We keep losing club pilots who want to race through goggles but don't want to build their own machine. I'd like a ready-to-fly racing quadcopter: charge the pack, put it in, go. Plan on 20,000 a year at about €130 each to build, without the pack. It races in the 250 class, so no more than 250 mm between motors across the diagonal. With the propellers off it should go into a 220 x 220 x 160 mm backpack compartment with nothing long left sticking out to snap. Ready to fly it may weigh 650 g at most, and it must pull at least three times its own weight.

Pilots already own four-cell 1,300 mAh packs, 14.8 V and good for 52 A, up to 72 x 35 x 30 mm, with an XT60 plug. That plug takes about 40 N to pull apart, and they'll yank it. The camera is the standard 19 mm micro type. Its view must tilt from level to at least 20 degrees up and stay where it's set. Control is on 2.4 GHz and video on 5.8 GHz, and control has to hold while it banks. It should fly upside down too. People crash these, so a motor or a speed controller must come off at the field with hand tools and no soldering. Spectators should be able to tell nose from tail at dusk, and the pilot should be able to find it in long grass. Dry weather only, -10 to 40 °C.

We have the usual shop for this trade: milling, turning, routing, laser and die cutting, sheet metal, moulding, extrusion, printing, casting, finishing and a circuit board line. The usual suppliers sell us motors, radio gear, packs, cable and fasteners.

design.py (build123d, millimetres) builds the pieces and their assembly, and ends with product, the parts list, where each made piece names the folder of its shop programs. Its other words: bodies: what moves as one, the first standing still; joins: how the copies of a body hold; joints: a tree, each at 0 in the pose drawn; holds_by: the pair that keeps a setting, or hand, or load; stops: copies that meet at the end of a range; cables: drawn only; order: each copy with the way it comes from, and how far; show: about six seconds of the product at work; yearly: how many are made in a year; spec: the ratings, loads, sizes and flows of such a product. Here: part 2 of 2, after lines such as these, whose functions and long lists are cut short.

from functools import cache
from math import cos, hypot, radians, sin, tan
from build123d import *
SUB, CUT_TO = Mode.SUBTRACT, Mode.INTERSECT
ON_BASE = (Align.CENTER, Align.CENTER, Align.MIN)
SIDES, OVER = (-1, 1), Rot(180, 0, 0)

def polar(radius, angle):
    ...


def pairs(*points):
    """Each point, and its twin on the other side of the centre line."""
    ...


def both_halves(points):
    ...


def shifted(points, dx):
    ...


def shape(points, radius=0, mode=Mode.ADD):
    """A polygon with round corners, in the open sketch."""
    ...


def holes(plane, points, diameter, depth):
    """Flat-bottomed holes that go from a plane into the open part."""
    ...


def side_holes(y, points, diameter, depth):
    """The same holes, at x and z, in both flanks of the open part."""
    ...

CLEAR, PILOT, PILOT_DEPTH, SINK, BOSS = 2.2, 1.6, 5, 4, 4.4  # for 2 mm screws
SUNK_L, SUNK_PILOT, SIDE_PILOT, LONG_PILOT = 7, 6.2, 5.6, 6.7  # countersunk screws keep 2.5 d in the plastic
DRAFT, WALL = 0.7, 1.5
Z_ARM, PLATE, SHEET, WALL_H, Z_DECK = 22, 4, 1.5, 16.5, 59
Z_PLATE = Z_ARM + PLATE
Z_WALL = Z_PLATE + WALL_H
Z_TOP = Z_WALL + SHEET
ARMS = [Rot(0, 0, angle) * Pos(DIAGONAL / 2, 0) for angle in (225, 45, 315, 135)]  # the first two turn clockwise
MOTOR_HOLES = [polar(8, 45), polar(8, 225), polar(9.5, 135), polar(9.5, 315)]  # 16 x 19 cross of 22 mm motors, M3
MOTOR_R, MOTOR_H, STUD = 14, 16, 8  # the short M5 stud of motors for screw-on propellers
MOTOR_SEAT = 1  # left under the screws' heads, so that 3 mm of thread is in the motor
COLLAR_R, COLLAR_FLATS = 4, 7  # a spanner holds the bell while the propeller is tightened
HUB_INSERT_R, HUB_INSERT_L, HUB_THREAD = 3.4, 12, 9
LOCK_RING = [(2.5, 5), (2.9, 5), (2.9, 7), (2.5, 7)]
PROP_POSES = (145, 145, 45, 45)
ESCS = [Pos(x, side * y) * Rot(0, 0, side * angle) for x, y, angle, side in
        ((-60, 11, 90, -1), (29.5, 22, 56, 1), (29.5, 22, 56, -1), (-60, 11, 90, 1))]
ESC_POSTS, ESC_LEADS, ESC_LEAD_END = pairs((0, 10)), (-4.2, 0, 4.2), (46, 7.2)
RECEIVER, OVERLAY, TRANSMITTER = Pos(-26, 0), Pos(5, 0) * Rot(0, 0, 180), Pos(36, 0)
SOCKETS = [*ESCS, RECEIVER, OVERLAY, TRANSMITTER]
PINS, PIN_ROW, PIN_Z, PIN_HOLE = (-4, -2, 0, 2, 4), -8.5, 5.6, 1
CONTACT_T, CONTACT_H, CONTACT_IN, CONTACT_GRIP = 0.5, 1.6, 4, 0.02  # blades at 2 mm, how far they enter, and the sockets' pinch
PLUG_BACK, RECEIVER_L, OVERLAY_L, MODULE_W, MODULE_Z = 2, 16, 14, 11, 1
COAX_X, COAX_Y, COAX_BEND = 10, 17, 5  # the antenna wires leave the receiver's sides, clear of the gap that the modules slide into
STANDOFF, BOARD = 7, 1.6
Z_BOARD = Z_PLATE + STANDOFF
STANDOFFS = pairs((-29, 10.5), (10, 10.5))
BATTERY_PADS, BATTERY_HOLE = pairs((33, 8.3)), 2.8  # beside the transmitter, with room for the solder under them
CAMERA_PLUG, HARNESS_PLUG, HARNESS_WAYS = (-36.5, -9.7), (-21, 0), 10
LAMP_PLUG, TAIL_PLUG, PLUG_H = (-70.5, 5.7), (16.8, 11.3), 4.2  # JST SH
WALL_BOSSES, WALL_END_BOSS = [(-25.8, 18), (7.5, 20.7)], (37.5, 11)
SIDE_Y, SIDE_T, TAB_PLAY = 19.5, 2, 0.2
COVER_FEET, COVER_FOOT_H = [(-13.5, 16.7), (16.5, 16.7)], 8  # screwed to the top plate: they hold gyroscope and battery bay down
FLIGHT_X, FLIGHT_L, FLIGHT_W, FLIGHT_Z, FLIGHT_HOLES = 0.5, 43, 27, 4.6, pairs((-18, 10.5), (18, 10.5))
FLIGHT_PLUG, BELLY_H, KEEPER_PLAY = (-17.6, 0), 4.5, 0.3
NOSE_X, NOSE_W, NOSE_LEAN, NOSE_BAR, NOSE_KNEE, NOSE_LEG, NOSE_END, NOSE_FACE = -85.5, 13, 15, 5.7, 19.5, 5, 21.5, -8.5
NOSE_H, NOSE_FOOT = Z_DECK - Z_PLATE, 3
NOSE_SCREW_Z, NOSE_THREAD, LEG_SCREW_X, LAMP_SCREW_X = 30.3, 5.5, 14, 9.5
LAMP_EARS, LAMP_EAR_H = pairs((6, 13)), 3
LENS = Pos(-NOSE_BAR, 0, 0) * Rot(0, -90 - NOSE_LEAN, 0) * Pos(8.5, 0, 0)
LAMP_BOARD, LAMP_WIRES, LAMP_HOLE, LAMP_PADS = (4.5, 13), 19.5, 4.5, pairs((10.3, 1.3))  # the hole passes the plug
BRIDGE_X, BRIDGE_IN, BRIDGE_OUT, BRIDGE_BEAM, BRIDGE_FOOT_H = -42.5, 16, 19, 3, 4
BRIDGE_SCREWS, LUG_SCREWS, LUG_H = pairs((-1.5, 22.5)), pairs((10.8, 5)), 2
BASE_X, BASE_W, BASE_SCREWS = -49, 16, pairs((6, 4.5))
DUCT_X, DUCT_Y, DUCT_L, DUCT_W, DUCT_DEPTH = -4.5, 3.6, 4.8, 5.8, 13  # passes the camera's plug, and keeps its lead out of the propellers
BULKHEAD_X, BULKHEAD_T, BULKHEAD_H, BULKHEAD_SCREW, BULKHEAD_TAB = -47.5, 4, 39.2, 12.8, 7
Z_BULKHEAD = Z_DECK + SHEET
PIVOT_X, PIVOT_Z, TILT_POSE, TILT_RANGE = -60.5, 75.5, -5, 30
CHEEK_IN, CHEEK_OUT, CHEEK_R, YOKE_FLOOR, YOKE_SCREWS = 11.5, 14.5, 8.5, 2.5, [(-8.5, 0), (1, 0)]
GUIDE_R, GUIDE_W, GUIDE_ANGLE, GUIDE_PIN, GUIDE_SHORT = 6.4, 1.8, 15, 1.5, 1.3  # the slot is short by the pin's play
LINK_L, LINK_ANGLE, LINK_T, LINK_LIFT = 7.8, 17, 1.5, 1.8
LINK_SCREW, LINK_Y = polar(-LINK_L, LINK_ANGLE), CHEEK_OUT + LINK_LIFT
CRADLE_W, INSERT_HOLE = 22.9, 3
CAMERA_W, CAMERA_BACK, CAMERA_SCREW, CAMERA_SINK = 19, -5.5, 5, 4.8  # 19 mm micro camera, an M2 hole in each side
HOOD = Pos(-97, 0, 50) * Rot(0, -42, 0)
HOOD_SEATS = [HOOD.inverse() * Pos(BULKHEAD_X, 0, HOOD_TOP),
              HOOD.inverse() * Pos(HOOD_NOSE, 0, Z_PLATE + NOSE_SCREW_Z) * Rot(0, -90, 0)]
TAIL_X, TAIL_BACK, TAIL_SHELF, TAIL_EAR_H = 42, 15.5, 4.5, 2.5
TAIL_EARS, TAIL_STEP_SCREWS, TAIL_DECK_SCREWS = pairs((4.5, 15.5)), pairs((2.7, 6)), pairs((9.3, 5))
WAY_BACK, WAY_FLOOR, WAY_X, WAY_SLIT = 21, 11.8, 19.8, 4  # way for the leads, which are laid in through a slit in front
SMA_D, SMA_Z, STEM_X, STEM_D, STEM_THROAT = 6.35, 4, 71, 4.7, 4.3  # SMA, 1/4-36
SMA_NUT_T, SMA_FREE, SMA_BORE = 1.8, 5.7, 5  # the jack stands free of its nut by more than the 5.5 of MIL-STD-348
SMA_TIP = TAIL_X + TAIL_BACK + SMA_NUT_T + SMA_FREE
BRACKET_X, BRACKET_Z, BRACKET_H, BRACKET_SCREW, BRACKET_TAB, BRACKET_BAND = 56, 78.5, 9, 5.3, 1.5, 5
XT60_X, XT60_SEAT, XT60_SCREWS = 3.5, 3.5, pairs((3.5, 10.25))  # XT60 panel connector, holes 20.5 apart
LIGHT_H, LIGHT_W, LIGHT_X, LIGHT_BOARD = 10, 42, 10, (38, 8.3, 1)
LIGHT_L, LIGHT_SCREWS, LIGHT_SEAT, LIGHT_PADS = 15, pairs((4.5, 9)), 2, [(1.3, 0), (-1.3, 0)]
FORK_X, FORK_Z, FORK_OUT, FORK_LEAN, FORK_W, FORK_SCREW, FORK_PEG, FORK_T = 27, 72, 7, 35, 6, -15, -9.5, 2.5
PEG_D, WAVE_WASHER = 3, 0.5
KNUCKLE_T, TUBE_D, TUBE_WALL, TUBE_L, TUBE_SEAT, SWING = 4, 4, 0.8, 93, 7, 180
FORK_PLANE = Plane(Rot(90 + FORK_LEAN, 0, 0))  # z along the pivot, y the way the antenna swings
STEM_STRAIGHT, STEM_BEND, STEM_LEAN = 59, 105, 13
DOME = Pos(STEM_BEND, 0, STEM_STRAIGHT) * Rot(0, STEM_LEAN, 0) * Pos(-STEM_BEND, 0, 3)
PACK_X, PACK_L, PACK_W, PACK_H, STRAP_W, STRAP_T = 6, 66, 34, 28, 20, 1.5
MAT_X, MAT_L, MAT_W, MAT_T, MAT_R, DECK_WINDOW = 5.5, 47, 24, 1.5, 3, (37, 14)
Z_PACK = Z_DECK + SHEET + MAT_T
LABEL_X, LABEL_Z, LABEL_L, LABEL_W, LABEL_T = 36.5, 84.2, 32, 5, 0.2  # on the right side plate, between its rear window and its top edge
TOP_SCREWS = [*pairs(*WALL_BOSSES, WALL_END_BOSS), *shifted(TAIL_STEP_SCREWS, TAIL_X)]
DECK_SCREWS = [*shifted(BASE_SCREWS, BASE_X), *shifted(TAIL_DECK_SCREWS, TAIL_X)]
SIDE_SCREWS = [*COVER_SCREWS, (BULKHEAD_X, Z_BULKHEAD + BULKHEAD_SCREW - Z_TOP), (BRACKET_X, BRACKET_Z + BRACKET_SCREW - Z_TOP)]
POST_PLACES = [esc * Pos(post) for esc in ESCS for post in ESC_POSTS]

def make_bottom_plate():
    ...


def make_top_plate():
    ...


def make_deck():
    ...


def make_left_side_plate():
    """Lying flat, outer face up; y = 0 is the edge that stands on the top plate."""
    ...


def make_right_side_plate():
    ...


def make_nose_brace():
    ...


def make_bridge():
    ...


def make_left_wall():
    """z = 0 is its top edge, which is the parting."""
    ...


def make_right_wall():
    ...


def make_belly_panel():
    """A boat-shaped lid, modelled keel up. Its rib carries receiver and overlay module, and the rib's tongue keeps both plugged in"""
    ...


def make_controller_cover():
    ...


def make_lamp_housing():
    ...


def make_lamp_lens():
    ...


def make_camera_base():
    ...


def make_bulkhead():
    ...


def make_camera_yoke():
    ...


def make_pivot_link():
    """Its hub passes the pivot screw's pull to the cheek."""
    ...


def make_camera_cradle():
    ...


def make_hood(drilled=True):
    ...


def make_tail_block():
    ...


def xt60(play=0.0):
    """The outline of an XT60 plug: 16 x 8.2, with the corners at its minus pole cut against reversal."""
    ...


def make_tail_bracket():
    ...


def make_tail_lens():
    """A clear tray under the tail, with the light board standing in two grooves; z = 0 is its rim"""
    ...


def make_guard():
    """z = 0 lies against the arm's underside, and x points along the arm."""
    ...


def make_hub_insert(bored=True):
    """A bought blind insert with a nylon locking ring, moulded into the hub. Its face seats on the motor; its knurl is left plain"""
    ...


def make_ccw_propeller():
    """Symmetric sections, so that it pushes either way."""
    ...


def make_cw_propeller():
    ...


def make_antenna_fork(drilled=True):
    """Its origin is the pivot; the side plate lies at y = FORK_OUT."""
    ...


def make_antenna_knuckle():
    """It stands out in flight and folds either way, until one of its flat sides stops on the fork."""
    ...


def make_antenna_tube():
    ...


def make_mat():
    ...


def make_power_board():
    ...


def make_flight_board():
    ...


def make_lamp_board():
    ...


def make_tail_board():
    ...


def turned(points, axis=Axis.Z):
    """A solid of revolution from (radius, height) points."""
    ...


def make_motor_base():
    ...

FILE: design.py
def make_motor_windings():
    with BuildPart() as windings:
        with BuildSketch(Plane.XY.offset(3.8)):
            with PolarLocations(8, 12):
                RectangleRounded(5.6, 3, 1.2)
        extrude(amount=6.2)
        fillet(windings.edges().group_by(Axis.Z)[-1], 1)
        add(turned([(4.4, 5), (11, 5), (11, 8.5), (4.4, 8.5)]))
    return windings.part

def make_motor_bell():
    with BuildPart() as bell:
        add(turned([(0, 0.5), (1.5, 0.5), (1.5, 10.1), (5, 10.4), (11.6, 10.4), (11.6, 3.5), (MOTOR_R, 3.5), (MOTOR_R, 11), (MOTOR_R - 0.7, 11.7),
                    (5, 12.7), (COLLAR_R, 13.2), (COLLAR_R, MOTOR_H), (2.5, MOTOR_H), (2.5, MOTOR_H + STUD), (0, MOTOR_H + STUD)]))
        with BuildSketch(Plane.XY.offset(10.2)), PolarLocations(0, 6):
            shape(both_halves([(5.3, 1.7), (11, 5), (12, 2)]), 0.8)  # air windows between six spokes
        extrude(amount=4, mode=SUB)
        with Locations((0, 0, 13.4)), GridLocations(0, COLLAR_FLATS + 2, 1, 2):
            Box(8, 2, 3, align=ON_BASE, mode=SUB)
    return bell.part


def contacts(length, thick=CONTACT_T, mode=Mode.ADD):
    """Five blades, or their slots, from the place where the tips lie when plugged in."""
    for y in PINS:
        add(Solid.make_box(length, thick, CONTACT_H, Plane((PIN_ROW + 3 - CONTACT_IN, y - thick / 2, PIN_Z - CONTACT_H / 2))), mode=mode)


def plug_pins():
    """The blades of a plug-in unit, on their strip."""
    add(Solid.make_box(3, 10.5, 2, Plane((-2.5, -5.25, PIN_Z - 1))))
    contacts(CONTACT_IN + 3)


def make_speed_controller():
    with BuildPart() as esc:
        with Locations((14.5, 0, 4.7)):
            Box(23, 20, 6)  # shrink sleeve
        fillet(esc.edges(), 2)
        with BuildSketch(Plane.XY.offset(4)):
            shape(both_halves([(-2, 9), (38, 9)]), 1)
            with Locations(*ESC_POSTS):
                Circle(2.5)
                Circle(1.75, mode=SUB)
        extrude(amount=1.2)
        with BuildSketch(Plane.XY.offset(5.2)):
            shape(both_halves([(25, 6.7), (38, 6.7)]), 1)  # motor sockets
        extrude(amount=4)
        with Locations(*pairs((34.5, 7.5))):
            Cylinder(1.5, 8.5, align=ON_BASE)
        with BuildSketch(Plane.YZ.offset(38)), Locations(*[(y, ESC_LEAD_END[1]) for y in ESC_LEADS]):
            Circle(1.8)
        extrude(amount=ESC_LEAD_END[0] - 38)
        plug_pins()
    return esc.part


def make_post():
    return turned([(1, 0), (1.75, 0), (1.75, 5.2), (2.1, 5.2), (2.1, 5.7), (1, 5.7)])


def make_socket():
    with BuildPart() as socket:
        with Locations((PIN_ROW + 0.3, 0, STANDOFF - 2)):
            Box(5.4, 11, 4)
        contacts(CONTACT_IN, CONTACT_T - CONTACT_GRIP, SUB)
        with Locations(*[(PIN_ROW, y, STANDOFF) for y in PINS]):
            Cylinder(PIN_HOLE / 2 - 0.05, BOARD + 0.7, align=ON_BASE)
    return socket.part


def make_module(length):
    with BuildPart() as module:
        with Locations((length / 2 - PLUG_BACK, 0, MODULE_Z)):
            Box(length, MODULE_W, 4, align=ON_BASE)
        plug_pins()
    return module.part


def make_transmitter():
    """The shoulder of its bulkhead jack is drawn against the tail block's wall by the jack's own nut."""
    inside = TAIL_X + TAIL_BACK - 2.1 - TRANSMITTER.position.X
    with BuildPart() as unit:
        add(make_module(inside + PLUG_BACK))
        with BuildSketch(Plane.YZ.offset(inside)), Locations((0, SMA_Z)):
            RectangleRounded(9.5, 7.6, 1)
        extrude(amount=-2)
        with BuildSketch(Plane.YZ.offset(inside)), Locations((0, SMA_Z)):
            Circle(SMA_D / 2)
        extrude(amount=SMA_TIP - TRANSMITTER.position.X - inside)
    return unit.part


def make_camera():
    with BuildPart() as camera:
        with BuildSketch():
            RectangleRounded(CAMERA_W, CAMERA_W, 2)
        extrude(amount=10)
        add(turned([(0, 10), (7, 10), (7, 21), (7.6, 21), (7.6, 29.5), (6.3, 29.5), (5, 28.5), (0, 29.2)]))
        side_holes(CAMERA_W / 2, [(0, CAMERA_SCREW)], 2, 4)
    return camera.part


def make_video_antenna():
    with BuildPart() as antenna:
        with BuildLine(Plane.XZ):
            Line((0, 3.2), (0, STEM_STRAIGHT))
            JernArc((0, STEM_STRAIGHT), (0, 1), STEM_BEND, -STEM_LEAN)
            PolarLine((STEM_BEND - polar(STEM_BEND, STEM_LEAN)[0], STEM_STRAIGHT + polar(STEM_BEND, STEM_LEAN)[1]), 4, 90 - STEM_LEAN)
        with BuildSketch(Plane.XY.offset(3.2)):
            Circle(STEM_D / 2)
        sweep()
        add(turned([(0, 3.2), (3.2, 3.2), (3.2, 14.5), (3.5, 14.8), (3.5, 15.5), (3, 15.8), (3, 19), (STEM_D / 2 - 0.1, 20), (0, 20)]))
        with BuildSketch(Plane(DOME * Rot(90, 0, 0))):
            with BuildLine():
                ThreePointArc((4, 0), (11.5, 2), (17, 6.5))
                Polyline((17, 6.5), (17, 12.5), (16, 14))
                ThreePointArc((16, 14), (13, 17.2), (9.5, 19.6))
                Polyline((9.5, 19.6), (7.1, 20.2), (6.8, 19.9), (6.5, 20.3), (0, 20.7), (0, 0), (4, 0))
            make_face()
        revolve(axis=Axis(DOME))
    return antenna.part


def make_antenna_plug():
    floor = STEM_X - SMA_TIP
    with BuildPart() as plug:
        Box(6.4, 6.4, 6.4)
        chamfer(plug.edges().filter_by(Axis.X), 0.6)
        with BuildSketch(Plane.ZY):
            Circle(2.5)
        extrude(amount=floor)
        with BuildSketch(Plane.ZY.offset(floor - 0.5)):
            RegularPolygon(4, 6, major_radius=False)
        extrude(amount=SMA_BORE - 0.5)
        with BuildSketch(Plane.ZY.offset(floor)):
            Circle(3.9)
        extrude(amount=SMA_BORE)
        holes(Plane.ZY.offset(floor + SMA_BORE), [(0, 0)], SMA_D, SMA_BORE)
    return plug.part


def make_power_socket():
    with BuildPart() as socket:  # z = 0 is the top of its flange
        with BuildSketch(Plane.XY.offset(-9)):
            xt60()
        extrude(amount=9 + BRACKET_H - XT60_SEAT)
        with BuildSketch():
            SlotOverall(27, 6, rotation=90)
        extrude(amount=-2)
        with BuildSketch(Plane.XY.offset(-1.5)):
            xt60(-0.8)
        extrude(amount=10, mode=SUB)
        holes(Plane.XY, shifted(XT60_SCREWS, -XT60_X), 2.6, 2)
    return socket.part


def make_power_plug():
    with BuildPart() as plug:
        with BuildSketch():
            xt60()
        extrude(amount=8)
        with BuildSketch():
            xt60(-0.78)
        extrude(amount=-6.5)
    return plug.part


def make_battery():
    with BuildPart() as pack:
        Box(PACK_L, PACK_W, PACK_H, align=ON_BASE)
        fillet(pack.edges().filter_by(Axis.X), 3.5)
        fillet(pack.faces().filter_by(Axis.X).edges(), 2)
    return pack.part


def make_strap():
    """Round pack and deck; z = 0 is the deck's underside."""
    high = SHEET + MAT_T + PACK_H
    with BuildPart() as strap:
        with BuildSketch(Plane.YZ) as loop:
            shape([(-PACK_W / 2, 0), (PACK_W / 2, 0), (PACK_W / 2, high), (-PACK_W / 2, high)])
            fillet(loop.vertices().group_by(Axis.Y)[-1], 3.5)
            room = loop.sketch_local
            offset(amount=STRAP_T)
            add(room, mode=SUB)
        extrude(amount=STRAP_W / 2, both=True)
        with BuildSketch(Plane.XY.offset(high + STRAP_T)) as end:  # the hooked end lies on top
            shape(both_halves([(-STRAP_W / 2, 13.5), (STRAP_W / 2, 13.5)]))
            split(bisect_by=Plane.XZ.offset(-2), keep=Keep.BOTTOM)
            fillet(end.vertices().group_by(Axis.Y)[0], 8)
        extrude(amount=STRAP_T)
    return strap.part


def make_label():
    with BuildPart() as label:
        with BuildSketch():
            RectangleRounded(LABEL_L, LABEL_W, 0.5)
        extrude(amount=LABEL_T)
    return label.part


def make_balance_plug():
    with BuildPart() as plug:  # five pins at 2.5 mm
        Box(7.5, 5, 14.5)
    return plug.part


def make_screw(length, d=2, head=4, high=1.6, point=0.3):
    """A pan head with a cross recess, or from M3 a button head with a hexagon socket."""
    with BuildPart() as screw:
        Cylinder(head / 2, high, align=ON_BASE)
        fillet(screw.edges().group_by(Axis.Z)[-1], 0.55 * high)
        add(turned([(0, 0), (d / 2, 0), (d / 2, point - length), (max(d / 2 - point, 0.2), -length), (0, -length)]))
        with BuildSketch(Plane.XY.offset(high)):
            if d > 2:
                RegularPolygon(1, 6, major_radius=False)
            else:
                Rectangle(2, 0.5)
                Rectangle(0.5, 2)
        extrude(amount=-1, mode=SUB)
    return screw.part


def make_tapping_screw(length):
    return make_screw(length, head=3.8, high=1.66, point=1.6)


def make_sunk_screw(length, head, point=0.2):
    with BuildPart() as screw:
        add(turned([(0, 0), (head / 2, 0), (1, 1 - head / 2), (1, point - length), (1 - point, -length), (0, -length)]))
        Box(2, 0.5, 1.6, mode=SUB)
        Box(0.5, 2, 1.6, mode=SUB)
    return screw.part


def make_hexagon(high, flats=4, d=2):
    """A nut or standoff."""
    with BuildPart() as nut:
        with BuildSketch():
            RegularPolygon(flats / 2, 6, major_radius=False)
            Circle(d / 2, mode=SUB)
        extrude(amount=high)
    return nut.part


def make_lock_nut():
    return make_hexagon(1.6) + turned([(1, 1.6), (1.9, 1.6), (1.6, 2.2), (1, 2.2)])


# Where the pieces stand
ON_PLATE = Pos(0, 0, Z_PLATE)

NOSE, TAIL = Pos(NOSE_X, 0, Z_PLATE), Pos(TAIL_X, 0, Z_PLATE)
PIVOT = Pos(PIVOT_X, 0, PIVOT_Z)

CRADLE = PIVOT * Rot(0, TILT_POSE, 0)
BRACKET = Pos(BRACKET_X, 0, BRACKET_Z)
STEM, JACK = Pos(STEM_X, 0, Z_PLATE + SMA_Z), TAIL * Pos(TAIL_BACK, 0, SMA_Z) * Rot(0, 90, 0)
FLIGHT = Pos(FLIGHT_X, 0, Z_TOP + FLIGHT_Z - BOARD)
LAMP = NOSE * Pos(LAMP_BOARD[0], 0, LAMP_BOARD[1]) * Rot(0, -90, 0)
LIGHT = Pos(TAIL_X + LIGHT_X, 0, Z_ARM - 0.1 - LIGHT_BOARD[1] / 2) * Plane.YZ.location
FORKS = [Pos(FORK_X, side * (SIDE_Y + SIDE_T + FORK_OUT), FORK_Z) * Rot(0, 0, 90 + 90 * side) for side in SIDES]
KNUCKLES = [Pos(fork.position) * Rot(90 - side * FORK_LEAN, 0, 0) for fork, side in zip(FORKS, SIDES)]
ROTORS = [Pos(arm.position.X, arm.position.Y, Z_PLATE) * Rot(0, 0, pose) for arm, pose in zip(ARMS, PROP_POSES)]
BALANCE = Pos(68, 8, 105)


def down(points, z):
    """Places for screws that go in from above."""
    return [Pos(x, y, z) for x, y in points]


def up(points, z):
    return [place * OVER for place in down(points, z)]


def inward(points, y, frame=Pos()):
    """Places on the left, then on the right, for screws that go in from the flanks."""
    return [frame * Pos(x, side * y, z) * Rot(-90 * side, 0, 0) for side in SIDES for x, z in points]


if __name__ == "__main__":
    guard, base, windings, bell = make_guard(), make_motor_base(), make_motor_windings(), make_motor_bell()
    cw, ccw, esc, post, socket = make_cw_propeller(), make_ccw_propeller(), make_speed_controller(), make_post(), make_socket()
    fork, knuckle, tube, link = make_antenna_fork(), make_antenna_knuckle(), make_antenna_tube(), make_pivot_link()
    m2 = {length: make_screw(length) for length in (4, 5, 6, 8, 10, 12)}
    tapping = {length: make_tapping_screw(length) for length in (6, 8, 10, 12)}
    m3, sunk, nut, standoff = make_screw(8, 3, 5.7, 1.65), make_sunk_screw(SUNK_L, SINK), make_lock_nut(), make_hexagon(STANDOFF)
    hub, sunk_m2, washer = make_hub_insert(), make_sunk_screw(5, 4.5), turned([(1.1, 0), (2.5, 0), (2.5, WAVE_WASHER), (1.1, WAVE_WASHER)])
    ribs = [(r, z + dz) for z in (-3.2, -2, -0.8) for r, dz in ((2.3, 0), (2.5, 0.3), (2.3, 0.6))]
    cap, ring = turned([(2.02, -4), (2.3, -4), *ribs, (2.3, 0.5), (1.6, 1.2), (0, 1.2), (0, 0), (2.02, 0)]), turned(LOCK_RING)
    insert, pin = turned([(1, 0), (1.5, 0), (1.5, -4), (1, -4)]), turned([(0, 0), (GUIDE_PIN / 2, 0), (GUIDE_PIN / 2, -8), (0, -8)])
    along_tube = Rot(0, -90, 0) * Pos(0, 0, TUBE_SEAT)
    assembly = Compound(children=[
        Pos(0, 0, Z_ARM) * make_bottom_plate(),  # Bottom plate-1
        Pos(0, 0, Z_WALL) * make_top_plate(),  # Top plate-1
        Pos(0, 0, Z_DECK) * make_deck(),  # Deck-1
        Pos(0, -SIDE_Y, Z_TOP) * Rot(90, 0, 0) * make_left_side_plate(),  # Left side plate-1
        Pos(0, SIDE_Y, Z_TOP) * Rot(-90, 0, 0) * make_right_side_plate(),  # Right side plate-1
        Pos(0, 0, Z_WALL) * make_left_wall(),  # Left wall-1
        Pos(0, 0, Z_WALL) * make_right_wall(),  # Right wall-1
        Pos(0, 0, Z_ARM) * OVER * make_belly_panel(),  # Belly panel-1
        NOSE * make_nose_brace(),  # Nose brace-1
        NOSE * make_lamp_housing(),  # Lamp housing-1
        NOSE * LENS * make_lamp_lens(),  # Lamp lens-1
        LAMP * make_lamp_board(),  # Lamp board-1
        Pos(BRIDGE_X, 0, Z_PLATE) * make_bridge(),  # Bridge-1
        Pos(BASE_X, 0, Z_WALL) * make_camera_base(),  # Camera base-1
        Pos(BULKHEAD_X, 0, Z_BULKHEAD) * make_bulkhead(),  # Bulkhead-1
        PIVOT * make_camera_yoke(),  # Camera yoke-1
        *[place * link for place in inward([(0, 0)], LINK_Y, PIVOT * Rot(0, -LINK_ANGLE, 0))],  # Pivot link
        CRADLE * make_camera_cradle(),  # Camera cradle-1
        CRADLE * Pos(CAMERA_BACK, 0, 0) * Rot(0, -90, 0) * make_camera(),  # Camera-1
        HOOD * make_hood(),  # Hood-1
        Pos(0, 0, Z_TOP) * make_controller_cover(),  # Controller cover-1
        FLIGHT * make_flight_board(),  # Flight board-1
        TAIL * make_tail_block(),  # Tail block-1
        Pos(TAIL_X, 0, Z_ARM) * make_tail_lens(),  # Tail lens-1
        LIGHT * make_tail_board(),  # Tail board-1
        BRACKET * make_tail_bracket(),  # Tail bracket-1
        Pos(0, 0, Z_BOARD) * make_power_board(),  # Power board-1
        *[ON_PLATE * place * socket for place in SOCKETS],  # Board socket
        ON_PLATE * RECEIVER * make_module(RECEIVER_L),  # Receiver-1
        ON_PLATE * OVERLAY * make_module(OVERLAY_L),  # Overlay module-1
        ON_PLATE * TRANSMITTER * make_transmitter(),  # Video transmitter-1
        *[ON_PLATE * place * esc for place in ESCS],  # Speed controller
        *[ON_PLATE * place * post for place in POST_PLACES],  # Controller post
        *[Pos(0, 0, Z_ARM) * arm * guard for arm in ARMS],  # Guard
        *[ON_PLATE * arm * base for arm in ARMS],  # Motor base
        *[ON_PLATE * arm * windings for arm in ARMS],  # Motor windings
        *[rotor * bell for rotor in ROTORS],  # Motor bell
        *[rotor * Pos(0, 0, MOTOR_H) * cw for rotor in ROTORS[:2]],  # CW propeller
        *[rotor * Pos(0, 0, MOTOR_H) * ccw for rotor in ROTORS[2:]],  # CCW propeller
        *[rotor * Pos(0, 0, MOTOR_H) * hub for rotor in ROTORS[:2]],  # Left-hand insert
        *[rotor * Pos(0, 0, MOTOR_H) * hub for rotor in ROTORS[2:]],  # Right-hand insert
        *[rotor * Pos(0, 0, MOTOR_H) * ring for rotor in ROTORS[:2]],  # Left-hand locking ring
        *[rotor * Pos(0, 0, MOTOR_H) * ring for rotor in ROTORS[2:]],  # Right-hand locking ring
        *[place * fork for place in FORKS],  # Antenna fork
        *[place * knuckle for place in KNUCKLES],  # Antenna knuckle
        *[place * along_tube * tube for place in KNUCKLES],  # Antenna tube
        *[place * along_tube * Pos(0, 0, TUBE_L) * cap for place in KNUCKLES],  # Tube cap
        STEM * make_video_antenna(),  # Video antenna-1
        STEM * make_antenna_plug(),  # Antenna plug-1
        STEM * DOME * turned([(17, 7), (17.5, 7.3), (17.5, 9.7), (17, 10)]),  # Antenna ring-1
        STEM * DOME * turned([(STEM_D / 2, 0), (2.8, 0), (2.8, -3), (STEM_D / 2, -3)]),  # Antenna ferrule-1
        JACK * make_hexagon(SMA_NUT_T, 7.9, SMA_D),  # Jack nut-1
        JACK * Pos(0, 0, SMA_NUT_T + SMA_FREE - SMA_BORE) * turned([(3.9, 0), (5, 0), (5, -1.5), (6, -1.5), (6, 0.5), (5.5, 1), (3.9, 1)]),  # Antenna collar-1
        BRACKET * Pos(XT60_X, 0, XT60_SEAT) * make_power_socket(),  # Power socket-1
        BRACKET * Pos(XT60_X, 0, BRACKET_H) * make_power_plug(),  # Power plug-1
        Pos(MAT_X, 0, Z_DECK + SHEET) * make_mat(),  # Mat-1
        Pos(PACK_X, 0, Z_PACK) * make_battery(),  # Battery-1
        BALANCE * make_balance_plug(),  # Balance plug-1
        Pos(0, 0, Z_DECK) * make_strap(),  # Strap-1
        Pos(LABEL_X, SIDE_Y + SIDE_T, LABEL_Z) * Rot(-90, 0, 0) * make_label(),  # Label-1
        *[place * standoff for place in down(STANDOFFS, Z_PLATE)],  # Standoff
        *[arm * place * m3 for arm in ARMS for place in up(MOTOR_HOLES, Z_ARM - MOTOR_SEAT)],  # Motor screw, thread lock
        *[Pos(0, 0, Z_ARM) * place * OVER * m2[8] for place in POST_PLACES],  # Post screw
        *[place * m2[8] for place in up(STANDOFFS, Z_ARM)],  # Standoff screw
        *[place * m2[4] for place in down(STANDOFFS, Z_BOARD + BOARD)],  # Board screw
        *[place * m2[8] for place in up(shifted(BRIDGE_SCREWS, BRIDGE_X), Z_ARM)],  # Bridge screw
        *[place * m2[5] for place in down(shifted(LUG_SCREWS, BRIDGE_X), Z_WALL + LUG_H)],  # Lug screw
        NOSE * Pos(LEG_SCREW_X, 0, -PLATE - NOSE_FOOT) * OVER * m2[10],  # Brace screw-1
        NOSE * Pos(LEG_SCREW_X, 0, 0) * nut,  # Brace nut-1
        *[NOSE * place * m2[10] for place in down(LAMP_EARS, LAMP_EAR_H)],  # Ear screw
        *[NOSE * place * nut for place in up(LAMP_EARS, -PLATE)],  # Ear nut
        NOSE * Pos(LAMP_SCREW_X, 0, NOSE_H) * tapping[10],  # Housing screw-1
        LAMP * Pos(0, 0, BOARD) * tapping[6],  # Lamp screw-1
        *[place * tapping[10] for place in up(pairs(*WALL_BOSSES), Z_ARM - WALL)],  # Wall screw
        *[TAIL * place * m2[10] for place in down(TAIL_EARS, TAIL_EAR_H)],  # Tail screw
        *[TAIL * place * nut for place in up(TAIL_EARS, -PLATE)],  # Tail nut
        *[TAIL * place * tapping[12] for place in up(LIGHT_SCREWS, -PLATE - LIGHT_SEAT)],  # Lens screw
        *[place * tapping[8] for place in up(pairs(*COVER_FEET), Z_WALL)],  # Cover screw
        *[place * sunk for place in down(TOP_SCREWS, Z_TOP)],  # Top screw
        *[place * sunk for place in down(DECK_SCREWS, Z_DECK + SHEET)],  # Deck screw
        *[place * sunk for place in inward(SIDE_SCREWS, SIDE_Y + SIDE_T, Pos(0, 0, Z_TOP))],  # Side screw
        *[FLIGHT * place * tapping[6] for place in up(FLIGHT_HOLES, 0)],  # Flight board screw
        *[BRACKET * place * tapping[6] for place in up(XT60_SCREWS, XT60_SEAT - 2)],  # Socket screw
        Pos(PIVOT_X + YOKE_SCREWS[0][0], 0, Z_DECK + YOKE_FLOOR) * m2[6],  # Front yoke screw-1
        Pos(PIVOT_X + YOKE_SCREWS[1][0], 0, Z_DECK + YOKE_FLOOR) * tapping[8],  # Rear yoke screw-1
        *[place * sunk_m2 for place in inward([(CAMERA_BACK - CAMERA_SCREW, 0)], CRADLE_W / 2 - 0.15, CRADLE)],  # Camera screw
        *[place * insert for place in inward([(0, 0)], CRADLE_W / 2, PIVOT)],  # Pivot insert
        *[place * m2[10] for place in inward([(0, 0)], LINK_Y + LINK_T, PIVOT)],  # Pivot screw
        *[place * tapping[6] for place in inward([LINK_SCREW], LINK_Y + LINK_T, PIVOT)],  # Link screw
        *[place * pin for place in inward([polar(GUIDE_R, GUIDE_ANGLE)], CHEEK_OUT + 0.3, PIVOT)],  # Guide pin
        HOOD * HOOD_SEATS[0] * tapping[6],  # Hood screw-1
        HOOD * HOOD_SEATS[1] * m2[8],  # Nose screw-1
        *[place * Pos(0, FORK_OUT - FORK_T, FORK_SCREW) * Rot(90, 0, 0) * m2[8] for place in FORKS],  # Fork screw
        *[place * Pos(0, FORK_OUT + SIDE_T, FORK_SCREW) * Rot(-90, 0, 0) * nut for place in FORKS],  # Fork nut
        *[place * FORK_PLANE.location * Pos(0, 0, KNUCKLE_T) * m2[12] for place in FORKS],  # Knuckle screw
        *[place * FORK_PLANE.location * Pos(0, 0, -KNUCKLE_T) * OVER * washer for place in FORKS],  # Knuckle washer
        *[place * FORK_PLANE.location * Pos(0, 0, -KNUCKLE_T - WAVE_WASHER) * OVER * nut for place in FORKS],  # Knuckle nut
    ])


# The product

def spot(place, *point):
    return [round(v, 3) for v in (place * Pos(*point)).position]


def way(place, *direction):
    return [round(v, 4) for v in (Rotation(*place.orientation) * Pos(*direction)).position]


def copies(name, count):
    return [f"{name}-{i + 1}" for i in range(count)]


def put(names, direction, travel=20):
    return {"put": [names] if isinstance(names, str) else names, "from": list(direction), "travel": travel}


def made(material, finish, *names):
    return {name: {"folder": name.lower().replace(" ", "_"), "material": material, "finish": finish} for name in names}


def bought(what, material, finish, grams, *threads):
    return {"bought": what, "material": material, "finish": finish, "grams": grams, "threads": list(threads)}


def thread(d, pitch, start, end, male=False):
    return {"male": male, "d": d, "pitch": pitch, "from": list(start), "to": list(end)}


def lead(d, colour, *through):
    """A cable through (point, direction) pairs; a third word names the body that carries the point."""
    return {"d": d, "finish": f"{colour} plastic", "through": [[[*body, "frame"][0], list(p), list(v)] for p, v, *body in through]}


UP, DOWN, FRONT, BACK, LEFT, RIGHT = (0, 0, 1), (0, 0, -1), (-1, 0, 0), (1, 0, 0), (0, -1, 0), (0, 1, 0)
BLACK, CARBON, ORANGE = "#232426 plastic", "#343638 plastic", "#f0951c anodised aluminium"
MOTOR = "brushless outrunner motor 2204, 2500 KV, 14.8 V, shaft M5, left-hand on the clockwise pair"
ESC = "plug-in reversing brushless speed controller 14.8 V 30 A, with current limiter set to 12.5 A"
ANTENNA = "5.8 GHz mushroom antenna with SMA elbow plug"
PACK = "lithium polymer pack 4S 14.8 V 1300 mAh 40C with XT60 and balance plugs"
# Every machine screw that has no lock nut is bought with a nylon locking patch, which the standard names leave out
SCREWS = {"ISO7380 M3x8": ["Motor screw, thread lock"], "ISO7045 M2x4": ["Board screw"], "ISO7045 M2x5": ["Lug screw"],
          "ISO7045 M2x6": ["Front yoke screw"], "ISO10642 M2x5": ["Camera screw"],
          "ISO7045 M2x8": ["Post screw", "Standoff screw", "Bridge screw", "Nose screw", "Fork screw"],
          "ISO7045 M2x10": ["Ear screw", "Brace screw", "Tail screw", "Pivot screw"], "ISO7045 M2x12": ["Knuckle screw"],
          "TAPPING 2x6": ["Lamp screw", "Flight board screw", "Socket screw", "Hood screw", "Link screw"],
          "TAPPING 2x8": ["Rear yoke screw", "Cover screw"], "TAPPING 2x10": ["Housing screw", "Wall screw"], "TAPPING 2x12": ["Lens screw"],
          "ISO10511 M2": ["Brace nut", "Ear nut", "Tail nut", "Fork nut", "Knuckle nut"], "DIN137 M2": ["Knuckle washer"]}
PROPELLERS = [*copies("CW propeller", 2), *copies("CCW propeller", 2)]
HUBS, RINGS = ([*copies(f"Left-hand {part}", 2), *copies(f"Right-hand {part}", 2)] for part in ("insert", "locking ring"))
MODULES = ["Receiver-1", "Overlay module-1", "Video transmitter-1"]
SPINS = ["front left", "rear right", "rear left", "front right"]
WINGS = ["left antenna", "right antenna"]
Z_BOARD_TOP, Z_PLUG, X_PLUG, X_PACK = Z_BOARD + BOARD, BRACKET_Z + BRACKET_H + 8, BRACKET_X + XT60_X, PACK_X + PACK_L / 2

pieces = {
    **made("phenolic laminate", CARBON, "Bottom plate", "Top plate", "Left side plate", "Right side plate"),
    **made("FR4", CARBON, "Deck"),  # it takes part of the battery plug's pull
    **made("PA6", BLACK, "Left wall", "Right wall", "Lamp housing", "Bulkhead", "Tail block", "Tail bracket", "Guard"),
    **made("PA6-GF30", BLACK, "Camera base", "Camera yoke", "Pivot link", "Camera cradle", "Antenna fork", "CW propeller", "CCW propeller"),
    **made("ASA", BLACK, "Hood", "Belly panel", "Controller cover", "Antenna knuckle"),
    **made("TPU", BLACK, "Antenna tube"),  # 60 Shore D: it stands in the wind and bends over in a crash
    **made("FR4", "black plastic", "Power board", "Flight board", "Lamp board", "Tail board"),
    **made("aluminium 6061-T6", ORANGE, "Nose brace", "Bridge"),
    **made("PC", "clear", "Lamp lens", "Tail lens"),
    **made("rubber CR", "black rubber", "Mat"),
    **{name: {"bought": size, "finish": "blackened steel"} for size, names in SCREWS.items() for name in names},
    **dict.fromkeys(("Top screw", "Deck screw", "Side screw"),
                    bought("countersunk thread-forming screw for plastics 2 x 7, blunt end", "steel", "blackened steel", 0.17,
                           thread(2, -0.9, (0, 0, -1), (0, 0, -SUNK_L), True))),
    "Motor base": bought(MOTOR, "aluminium 7075", "black anodised", 3.5, *[thread(3, 0.5, (x, y, 0), (x, y, 3)) for x, y in MOTOR_HOLES]),
    "Motor windings": bought(MOTOR, "copper on silicon steel", "copper", 10.5),
    "Motor bell": bought(MOTOR, "aluminium and steel", "black anodised", 11, thread(5, 0.8, (0, 0, MOTOR_H), (0, 0, MOTOR_H + STUD), True)),
    # Forward drag tightens each hub. Reversing undoes it with 0.12 N m at most: the locking ring alone resists 0.2 N m (ISO 2320, M5,
    # fifth removal), and tightening by hand to 0.5 N m, with a spanner on the bell's flats, adds 0.35.
    **{f"{hand}-hand {part}": bought(f"self-locking knurled blind insert with nylon ring, for moulding in, M5 {hand.lower()}-hand, 6.8 x 12", *data)
       for hand in ("Left", "Right")
       for part, *data in (("insert", "aluminium", "aluminium", 0.6, thread(5, 0.8, (0, 0, 0), (0, 0, HUB_THREAD))),
                           ("locking ring", "PA6", "blue plastic", 0.02))},

    "Speed controller": bought(ESC, "FR4 in a shrink sleeve", "#1b1b1c plastic", 5),
    "Controller post": bought(ESC, "brass", "brass", 0.3, thread(2, 0.4, (0, 0, 0), (0, 0, 5.7))),
    "Board socket": bought("angled board socket, 5 blade contacts of 10 A at 2 mm", "PA6 and brass", "black plastic", 0.4),
    "Receiver": bought("plug-in 2.4 GHz receiver module 5 V", "FR4", "black plastic", 2),
    "Overlay module": bought("plug-in video overlay module 5 V", "FR4", "black plastic", 2),

    "Video transmitter": bought("plug-in 5.8 GHz video transmitter 12 V 25 mW with SMA bulkhead jack", "FR4 and brass", "black plastic", 4.5,
                                thread(SMA_D, 0.706, *[(x - TRANSMITTER.position.X, 0, SMA_Z) for x in (TAIL_X + TAIL_BACK - 1.5, SMA_TIP)], True)),
    "Jack nut": bought("thin panel nut 1/4-36, hexagon 7.9, 1.8 thick, brass", "brass", "gold", 0.4, thread(SMA_D, 0.706, (0, 0, 0), (0, 0, SMA_NUT_T))),
    "Video antenna": bought(ANTENNA, "ABS and coaxial cable", BLACK, 7),
    "Antenna plug": bought(ANTENNA, "brass", "gold", 3, thread(SMA_D, 0.706, *[(SMA_TIP - STEM_X - deep, 0, 0) for deep in (SMA_BORE, 0)])),
    "Antenna ring": bought(ANTENNA, "ABS", "#ff8a1e plastic", 0.3),
    "Antenna ferrule": bought(ANTENNA, "brass", "gold", 0.2),
    "Antenna collar": bought(ANTENNA, "ABS", BLACK, 0.1),  # a grip on the plug's nut
    "Camera": bought("micro video camera 19 mm, 700 lines, 120 degrees, 12 V", "ABS and glass", BLACK, 5.5,
                     *[thread(2, 0.4, *[(0, side * (CAMERA_W / 2 - deep), CAMERA_SCREW) for deep in (0, 4)]) for side in SIDES]),
    "Power socket": bought("XT60 panel connector 60 A", "PA6 and brass", "#ffc21a plastic", 4),
    # As on racing craft, the pack has no cut-out and the motors' path no fuse, for either would drop it from the air.
    # The controllers' limiters keep full throttle to 4 x 12.5 = 50 A (5 N a motor, 3.7 times the weight in all): pack and board are rated
    # 52 A, the XT60 60 A, each controller's socket 20 A a pole. The 5 V and 12 V rails are fused, and the flight board
    # reads the pack and sounds the buzzer; its firmware is left out
    "Battery": bought(PACK, "pouch cells in shrink wrap", "#101011 plastic", 140),
    "Power plug": bought("XT60 plug 60 A on the battery's leads", "PA6 and brass", "#ffc21a plastic", 4),
    "Balance plug": bought(PACK, "PA6", "white plastic", 0.5),  # it hangs on its five leads
    "Strap": bought("hook-and-loop battery strap 20 x 200", "fabric", "#161617 fabric", 3.5),
    "Label": bought("self-adhesive vinyl label 32 x 5, printed AFTER A CRASH UNPLUG AT ONCE / IF IT SMOKES KEEP AWAY", "PVC", "#ffc21a plastic", 0.04),
    "Tube cap": bought("vinyl end cap for 4 mm tube", "PVC", BLACK, 0.1),
    "Standoff": bought("hexagon standoff M2 x 7, female-female", "aluminium", "black anodised", 0.2, thread(2, 0.4, (0, 0, 0), (0, 0, STANDOFF))),
    "Pivot insert": {"bought": "INSERT M2x4"},
    "Guide pin": bought("half-length grooved pin ISO 8745 1.5 x 8", "steel", "blackened steel", 0.11),  # its plain half runs in the slot
}

# A motor's blue, black and red phases: each one's socket on the speed controller, then a point and a heading on its way down the arm
STRAIGHT = [(y, (-15.5, y / 2, 1.2), BACK) for y in ESC_LEADS]
CROSSED = [(ESC_LEADS[1], (-18, -1, 1.5), (3, -3, -2)), (ESC_LEADS[0], (-17, 0, 3.5), (1, 0, -3)), STRAIGHT[2]]

# The small plugs on the leads to camera, lamps and flight board are left undrawn
cables = [
    # three phases from each speed controller to its motor; blue and black change sockets on the first two, so that these turn clockwise
    *[lead(2, colour, (spot(ON_PLATE * esc, ESC_LEAD_END[0], socket_y, ESC_LEAD_END[1]), way(esc, 1, 0, 0)),
           (spot(ON_PLATE * arm, *point), way(arm, *heading)), (spot(ON_PLATE * arm, -12.7, y / 2, 1.2), way(arm, 1, 0, 0)))
      for esc, arm, phases in zip(ESCS, ARMS, (CROSSED, CROSSED, STRAIGHT, STRAIGHT))
      for y, colour, (socket_y, point, heading) in zip(ESC_LEADS, ("#3a78d8", "black", "#e8321e"), phases)],
    # the battery's power leads, about 100 long, loop out to the left and into the plug on a radius of 3 d; then its balance leads
    lead(4, "#e8321e", ((X_PACK, -12, 79), (10, -4, 1)), ((54.5, -21, 93), (4, -7, 6)), ((60, -27, 112.5), (-1, 2, 9)),
         ((57.5, -11.5, 123.5), (0, 10, -1)), ((58.5, 2.5, 106.5), (2, 1, -10)), ((X_PLUG, 3.6, Z_PLUG), DOWN)),
    lead(4, "black", ((X_PACK, -5, 71.5), (10, -5, 11)), ((42, -11.5, 88.5), (-2, -7, 8)), ((52, -25.5, 112), (6, 3, 7)),
         ((59.5, -13, 117.5), (1, 5, -1)), ((60.5, -3, 107.5), (0, 1, -5)), ((X_PLUG, -3.6, Z_PLUG), DOWN)),
    *[lead(1.7, colour, ((X_PACK, 8 - 2 * i, 86.5 - i / 2), (1, 0, 0.5)), ((48, 8, 103 - 3.3 * i), (1, 0, 1.2)), (spot(BALANCE, -3.75, 0, 5 - 2.5 * i), BACK))
      for i, colour in enumerate(("#e8321e", "#3a78d8", "#e0c030", "#109868", "black"))],
    # socket to power board, down the tail block; both ends are soldered on the bench
    *[lead(3.6, colour, ((X_PLUG, side * 3.6, BRACKET_Z + XT60_SEAT - 9), DOWN), ((TAIL_X + WAY_X, side * 3.6, Z_DECK), DOWN),
           (spot(TAIL, 11.5, side * 3, 13.5), (-1, 0, -1.6)), (spot(TAIL, 5, side * 1.9, 9.6), FRONT), (spot(TAIL, -2, side * 2.6, 11), (-1, side * 0.3, 0.4)),
           ((pad[0] + 2.5, pad[1] - side * 2, Z_BOARD_TOP + 4.5), (-1, side, 0)), ((*pad, Z_BOARD_TOP), DOWN))
      for side, pad, colour in zip(SIDES, BATTERY_PADS, ("black", "#e8321e"))],
    # power board to camera: up the duct in the camera base, with slack for the tilt but too short to reach a propeller
    *[lead(1, colour, ((CAMERA_PLUG[0] - 2.4, CAMERA_PLUG[1] - 1.25 * i, Z_BOARD_TOP + 2), FRONT), ((-42.5 + 1.1 * i, -4, 39), (0, 4, 1)),
           *[((BASE_X + DUCT_X + 1.1 * i, DUCT_Y + 1.1 * i, z), UP) for z in (Z_DECK - DUCT_DEPTH + 2, Z_DECK)],
           ((-57, 1.5 + 1.1 * i, 66), (-3, -1, 4)),
           (spot(CRADLE, CAMERA_BACK, 1.1 * i, 0), way(CRADLE, *FRONT), "camera"))
      for i, colour in zip((-1, 0, 1), ("#e8321e", "black", "black"))],
    # to the lamps: 12 V goes from each plug's front pin, pin 1, to the lamp's first pad
    *[lead(0.9, "black", ((LAMP_PLUG[0] - side / 2, LAMP_PLUG[1], Z_BOARD_TOP + PLUG_H), UP),
           *[(spot(NOSE, x, -0.6 * side, LAMP_WIRES - 0.6 * side), FRONT) for x in (11, 8)], (spot(LAMP, *pad, 0), FRONT))
      for side, pad in zip((1, -1), LAMP_PADS)],
    *[lead(0.9, colour, ((TAIL_PLUG[0] - side / 2, TAIL_PLUG[1], Z_BOARD_TOP + PLUG_H), UP), ((11.5 - side / 2, 17, Z_BOARD_TOP), DOWN),
           ((18, 10 - side / 2, Z_PLATE + 1.5 - side * 0.7), (1, -1, 0)), ((28, side * 0.6, Z_PLATE + 1 - side / 2), BACK),
           ((TAIL_X + 1, side * 0.6, Z_ARM + 1.5), BACK), ((TAIL_X + 2.8, side * 0.6, Z_ARM - 0.5), (1, 0, -2)), (spot(LIGHT, *pad, 0), BACK))
      for side, pad, colour in zip((1, -1), LIGHT_PADS, ("#e8321e", "black"))],
    # to the flight board, in a loop that lets it be plugged in before the top plate is lowered
    *[lead(0.7, "black", ((HARNESS_PLUG[0] + 0.4, y, Z_BOARD_TOP + PLUG_H), UP), ((-15, y, 41.5), BACK), ((0, y, 41.5), BACK), ((2, y, 43), UP),
           ((0, y, 44.6), FRONT), ((-19, y, 44.6), FRONT), ((-23.3, y, Z_TOP + 3.5), UP),
           (spot(FLIGHT, FLIGHT_PLUG[0] - 2.5, y, BOARD + 1.5), BACK)) for y in (i - (HARNESS_WAYS - 1) / 2 for i in range(HARNESS_WAYS))],
    # the receiver's two antenna wires: out of its sides, round the power board, up the tail block, under the deck and into the tubes
    *[lead(1.1, "black", *[(spot(ON_PLATE * RECEIVER, COAX_X, side * y, 3), (0, side, 0)) for y in (MODULE_W / 2, COAX_Y - COAX_BEND)],
           (spot(ON_PLATE * RECEIVER, COAX_X, side * COAX_Y, 3 + COAX_BEND), UP), ((-9, side * 16, 40.5), BACK), ((5, side * 15, 40.5), BACK),
           ((30, side * 0.7, 40.5), BACK), (spot(TAIL, 3, side * 0.7, 14.5), BACK), (spot(TAIL, 9, side * 0.7, 20), UP),
           (spot(TAIL, 5, side * 0.7, 25), FRONT), ((35, side * 11, 51), (-2, side, 0)),
           ((22.5, side * 18.2, Z_DECK), UP), ((22.5, side * 18.2, FORK_Z), UP), ((23, side * (SIDE_Y + 1), FORK_Z + 3), (0, side, 0)),
           (spot(knuckle, 0.5 - TUBE_SEAT, 0, side * 2.5), way(knuckle, 0, 0, -side), wing),
           *[(spot(knuckle, -TUBE_SEAT - deep, 0, 0), FRONT, wing) for deep in (0.3, TUBE_L - 5)])
      for side, knuckle, wing in zip(SIDES, KNUCKLES, WINGS)],
]

camera_steps = [put("Camera cradle-1", UP), put("Pivot insert-1", LEFT), put("Pivot insert-2", RIGHT),
                put("Camera-1", way(CRADLE, *FRONT)), put("Camera screw-1", LEFT), put("Camera screw-2", RIGHT)]
side_steps = [{"group": wing, "steps": [
    {"put": [f"{hand} side plate-1"]}, put(f"Antenna fork-{i}", out), put(f"Fork screw-{i}", out), put(f"Fork nut-{i}", way(fork, *RIGHT)),
    put(f"Antenna knuckle-{i}", way(knuckle, 0, 1, 0)), put(f"Knuckle screw-{i}", way(fork * FORK_PLANE.location, *UP)),
    *[put(f"Knuckle {part}-{i}", way(fork * FORK_PLANE.location, *DOWN), 5) for part in ("washer", "nut")]]}
    for i, wing, hand, out, fork, knuckle in zip((1, 2), WINGS, ("Left", "Right"), (LEFT, RIGHT), FORKS, KNUCKLES)]
bay_steps = [
    {"put": ["Deck-1"]}, *side_steps, put("@left antenna", LEFT), put(["Bulkhead-1", "Tail bracket-1"], RIGHT), put("@right antenna", RIGHT),
    put(copies("Side screw", 10)[3:5], LEFT), put(copies("Side screw", 10)[8:], RIGHT)]
lid_steps = [{"put": ["Controller cover-1"]}, put("Flight board-1", DOWN), put(copies("Flight board screw", 4), DOWN),
             put("Top plate-1", DOWN), put(copies("Cover screw", 4), DOWN)]
order = [
    {"put": ["Bottom plate-1"]}, put(copies("Standoff", 4), UP), put(copies("Standoff screw", 4), DOWN),
    {"group": "power", "steps": [{"put": ["Power board-1"]}, *[put(socket, DOWN) for socket in copies("Board socket", 7)],
                                 put("Receiver-1", BACK, CONTACT_IN + 0.5), put("Overlay module-1", FRONT, CONTACT_IN + 0.5),
                                 put("Video transmitter-1", BACK)]},
    put("@power", UP), put(copies("Board screw", 4), UP),
    {"group": "lamp", "steps": [{"put": ["Lamp housing-1"]}, put("Lamp board-1", FRONT), put("Lamp screw-1", FRONT)]},
    put("@lamp", FRONT), put(copies("Ear screw", 2), UP), put(copies("Ear nut", 2), DOWN), put("Nose brace-1", FRONT, 40),
    put("Brace nut-1", (1, -1, 0)), put("Brace screw-1", DOWN), put("Housing screw-1", UP), put("Lamp lens-1", way(LENS, *UP)),
    *[put([f"Speed controller-{i + 1}", *copies("Controller post", 8)[2 * i:2 * i + 2]], way(esc, *BACK)) for i, esc in enumerate(ESCS)],
    put(copies("Post screw", 8), DOWN),
    *[put([f"Motor {part}-{i}" for part in ("base", "windings", "bell")], UP) for i in (1, 2, 3, 4)],
    put(copies("Guard", 4), DOWN), put(copies("Motor screw, thread lock", 16), DOWN, 30),
    put("Tail block-1", BACK, 30), put(copies("Tail screw", 2), UP), put(copies("Tail nut", 2), DOWN), put("Jack nut-1", BACK),
    {"group": "tail light", "steps": [{"put": ["Tail lens-1"]}, put("Tail board-1", UP)]},
    put("@tail light", DOWN), put(copies("Lens screw", 2), DOWN),
    put(["Left wall-1", "Right wall-1"], UP), put("Belly panel-1", DOWN), put(copies("Wall screw", 4), DOWN),
    put("Bridge-1", UP), put(copies("Bridge screw", 2), DOWN),
    {"group": "flight controller", "steps": lid_steps}, put("@flight controller", UP), put(copies("Top screw", 8), UP),
    put("Camera base-1", UP), put(copies("Lug screw", 2), UP), put("Camera yoke-1", UP), put(["Front yoke screw-1", "Rear yoke screw-1"], UP),
    {"group": "battery bay", "steps": bay_steps}, put("@battery bay", UP, 50), put(copies("Deck screw", 4), UP),
    put(copies("Side screw", 10)[:3], LEFT), put(copies("Side screw", 10)[5:8], RIGHT),
    {"put": ["Power socket-1"], "path": [[0, 0, -9.5], [30, 0, 0]]}, put(copies("Socket screw", 2), DOWN, 8),  # the socket comes on its leads
    {"group": "camera", "steps": camera_steps}, put("@camera", FRONT, 40),
    *[put(names, out) for i, out in ((1, LEFT), (2, RIGHT))
      for names in (f"Guide pin-{i}", f"Pivot link-{i}", [f"Pivot screw-{i}", f"Link screw-{i}"])],
    {"put": ["Hood-1"], "path": [[0, 0, 2], [-40, 0, 20]]}, put("Hood screw-1", UP), put("Nose screw-1", FRONT),
    put(copies("Antenna tube", 2), FRONT), put(copies("Tube cap", 2), FRONT),
    *[step for hub, ring, propeller in zip(HUBS, RINGS, PROPELLERS)  # each is moulded round its insert, then screwed on
      for step in ({"group": propeller, "steps": [{"put": [hub, ring]}, put(propeller, UP)]}, put(f"@{propeller}", UP))],
    put("Label-1", RIGHT), put("Mat-1", UP), put(["Battery-1", "Balance plug-1"], UP, 40), {"put": ["Strap-1"], "in_place": "wound"},
    put(["Video antenna-1", "Antenna plug-1", "Antenna collar-1", "Antenna ring-1", "Antenna ferrule-1"], BACK, 30),
    put("Power plug-1", UP, 8),
]

product = {
    "name": "FPV racing quadcopter",
    "yearly": 20000,
    "pieces": pieces,
    "bodies": {"frame": [],
               **{spin: [f"Motor bell-{i + 1}", PROPELLERS[i], HUBS[i], RINGS[i]] for i, spin in enumerate(SPINS)},
               "camera": ["Camera cradle-1", "Camera-1", *copies("Camera screw", 2), *copies("Pivot insert", 2), *copies("Pivot screw", 2),
                          *copies("Guide pin", 2)],
               **{wing: [f"Antenna knuckle-{i + 1}", f"Antenna tube-{i + 1}", f"Tube cap-{i + 1}"] for i, wing in enumerate(WINGS)}},
    "joins": [*[[socket, "Power board-1", "solder"] for socket in copies("Board socket", 7)],
              *[[unit, socket, "press"] for unit, socket in zip(MODULES, copies("Board socket", 7)[4:])],  # sprung contacts
              *[[propeller, hub, "overmould"] for propeller, hub in zip(PROPELLERS, HUBS)], ["Video antenna-1", "Tail bracket-1", "snap"],
              *[[f"Antenna tube-{i}", f"Antenna knuckle-{i}", "glue"] for i in (1, 2)],
              *[[f"Tube cap-{i}", f"Antenna tube-{i}", "glue"] for i in (1, 2)],
              *[[f"{part}-{i}", "Camera cradle-1", "press"] for part in ("Pivot insert", "Guide pin") for i in (1, 2)],  # the inserts go in hot
              ["Lamp lens-1", "Nose brace-1", "glue"], ["Mat-1", "Deck-1", "glue"],
              ["Label-1", "Right side plate-1", "glue"],
              ["Power plug-1", "Power socket-1", "press"],  # sprung contacts, pulled apart by hand
              ["Strap-1", "Battery-1", "tie"], ["Strap-1", "Deck-1", "tie"]],  # hook and loop
    "joints": [
        *[{"name": spin, "type": "hinge", "on": "frame", "moves": spin, "at": spot(rotor, 0, 0, 0), "axis": list(UP)} for spin, rotor in zip(SPINS, ROTORS)],
        {"name": "tilt", "type": "hinge", "on": "frame", "moves": "camera", "at": spot(PIVOT, 0, 0, 0), "axis": list(RIGHT),
         "range": [0, TILT_RANGE], "holds_by": ["Pivot screw-1", "Pivot link-1"]},
        *[{"name": wing, "type": "hinge", "on": "frame", "moves": wing, "at": spot(knuckle, 0, 0, 0), "axis": way(knuckle, *DOWN),
           "range": [0, SWING], "holds_by": [f"Antenna knuckle-{i}", f"Antenna fork-{i}"]}  # squeezed by the screw and its wave washer
          for i, wing, knuckle in zip((1, 2), WINGS, KNUCKLES)]],
    "stops": [*[{"joint": "tilt", "at": end, "between": ["Guide pin-1", "Camera yoke-1"]} for end in (0, TILT_RANGE)],
              *[{"joint": wing, "at": end, "between": [f"Antenna knuckle-{i}", f"Antenna fork-{i}"]} for i, wing in zip((1, 2), WINGS) for end in (0, SWING)]],
    "cables": cables,
    "order": order,
    "show": [{"move": {wing: SWING / 2 for wing in WINGS}, "seconds": 1.2}, {"move": {"tilt": 25}, "seconds": 0.8}, {"light": True, "seconds": 0.5},
             {"move": dict(zip(SPINS, (-2880, -2880, 2880, 2880))), "seconds": 3.5, "steady": True}],
    "spec": {"volts": 14.8, "grams": 515, "celsius": [-10, 40],
             "loads": [*[{"on": "Power plug-1", "newtons": 40, "way": list(push)} for push in (UP, DOWN)],  # unplugging and plugging in
                       *[{"on": motor, "newtons": 7.5, "way": list(UP)} for motor in ("Motor base-1", "Motor base-3")]]},  # 1.5 x full thrust
}
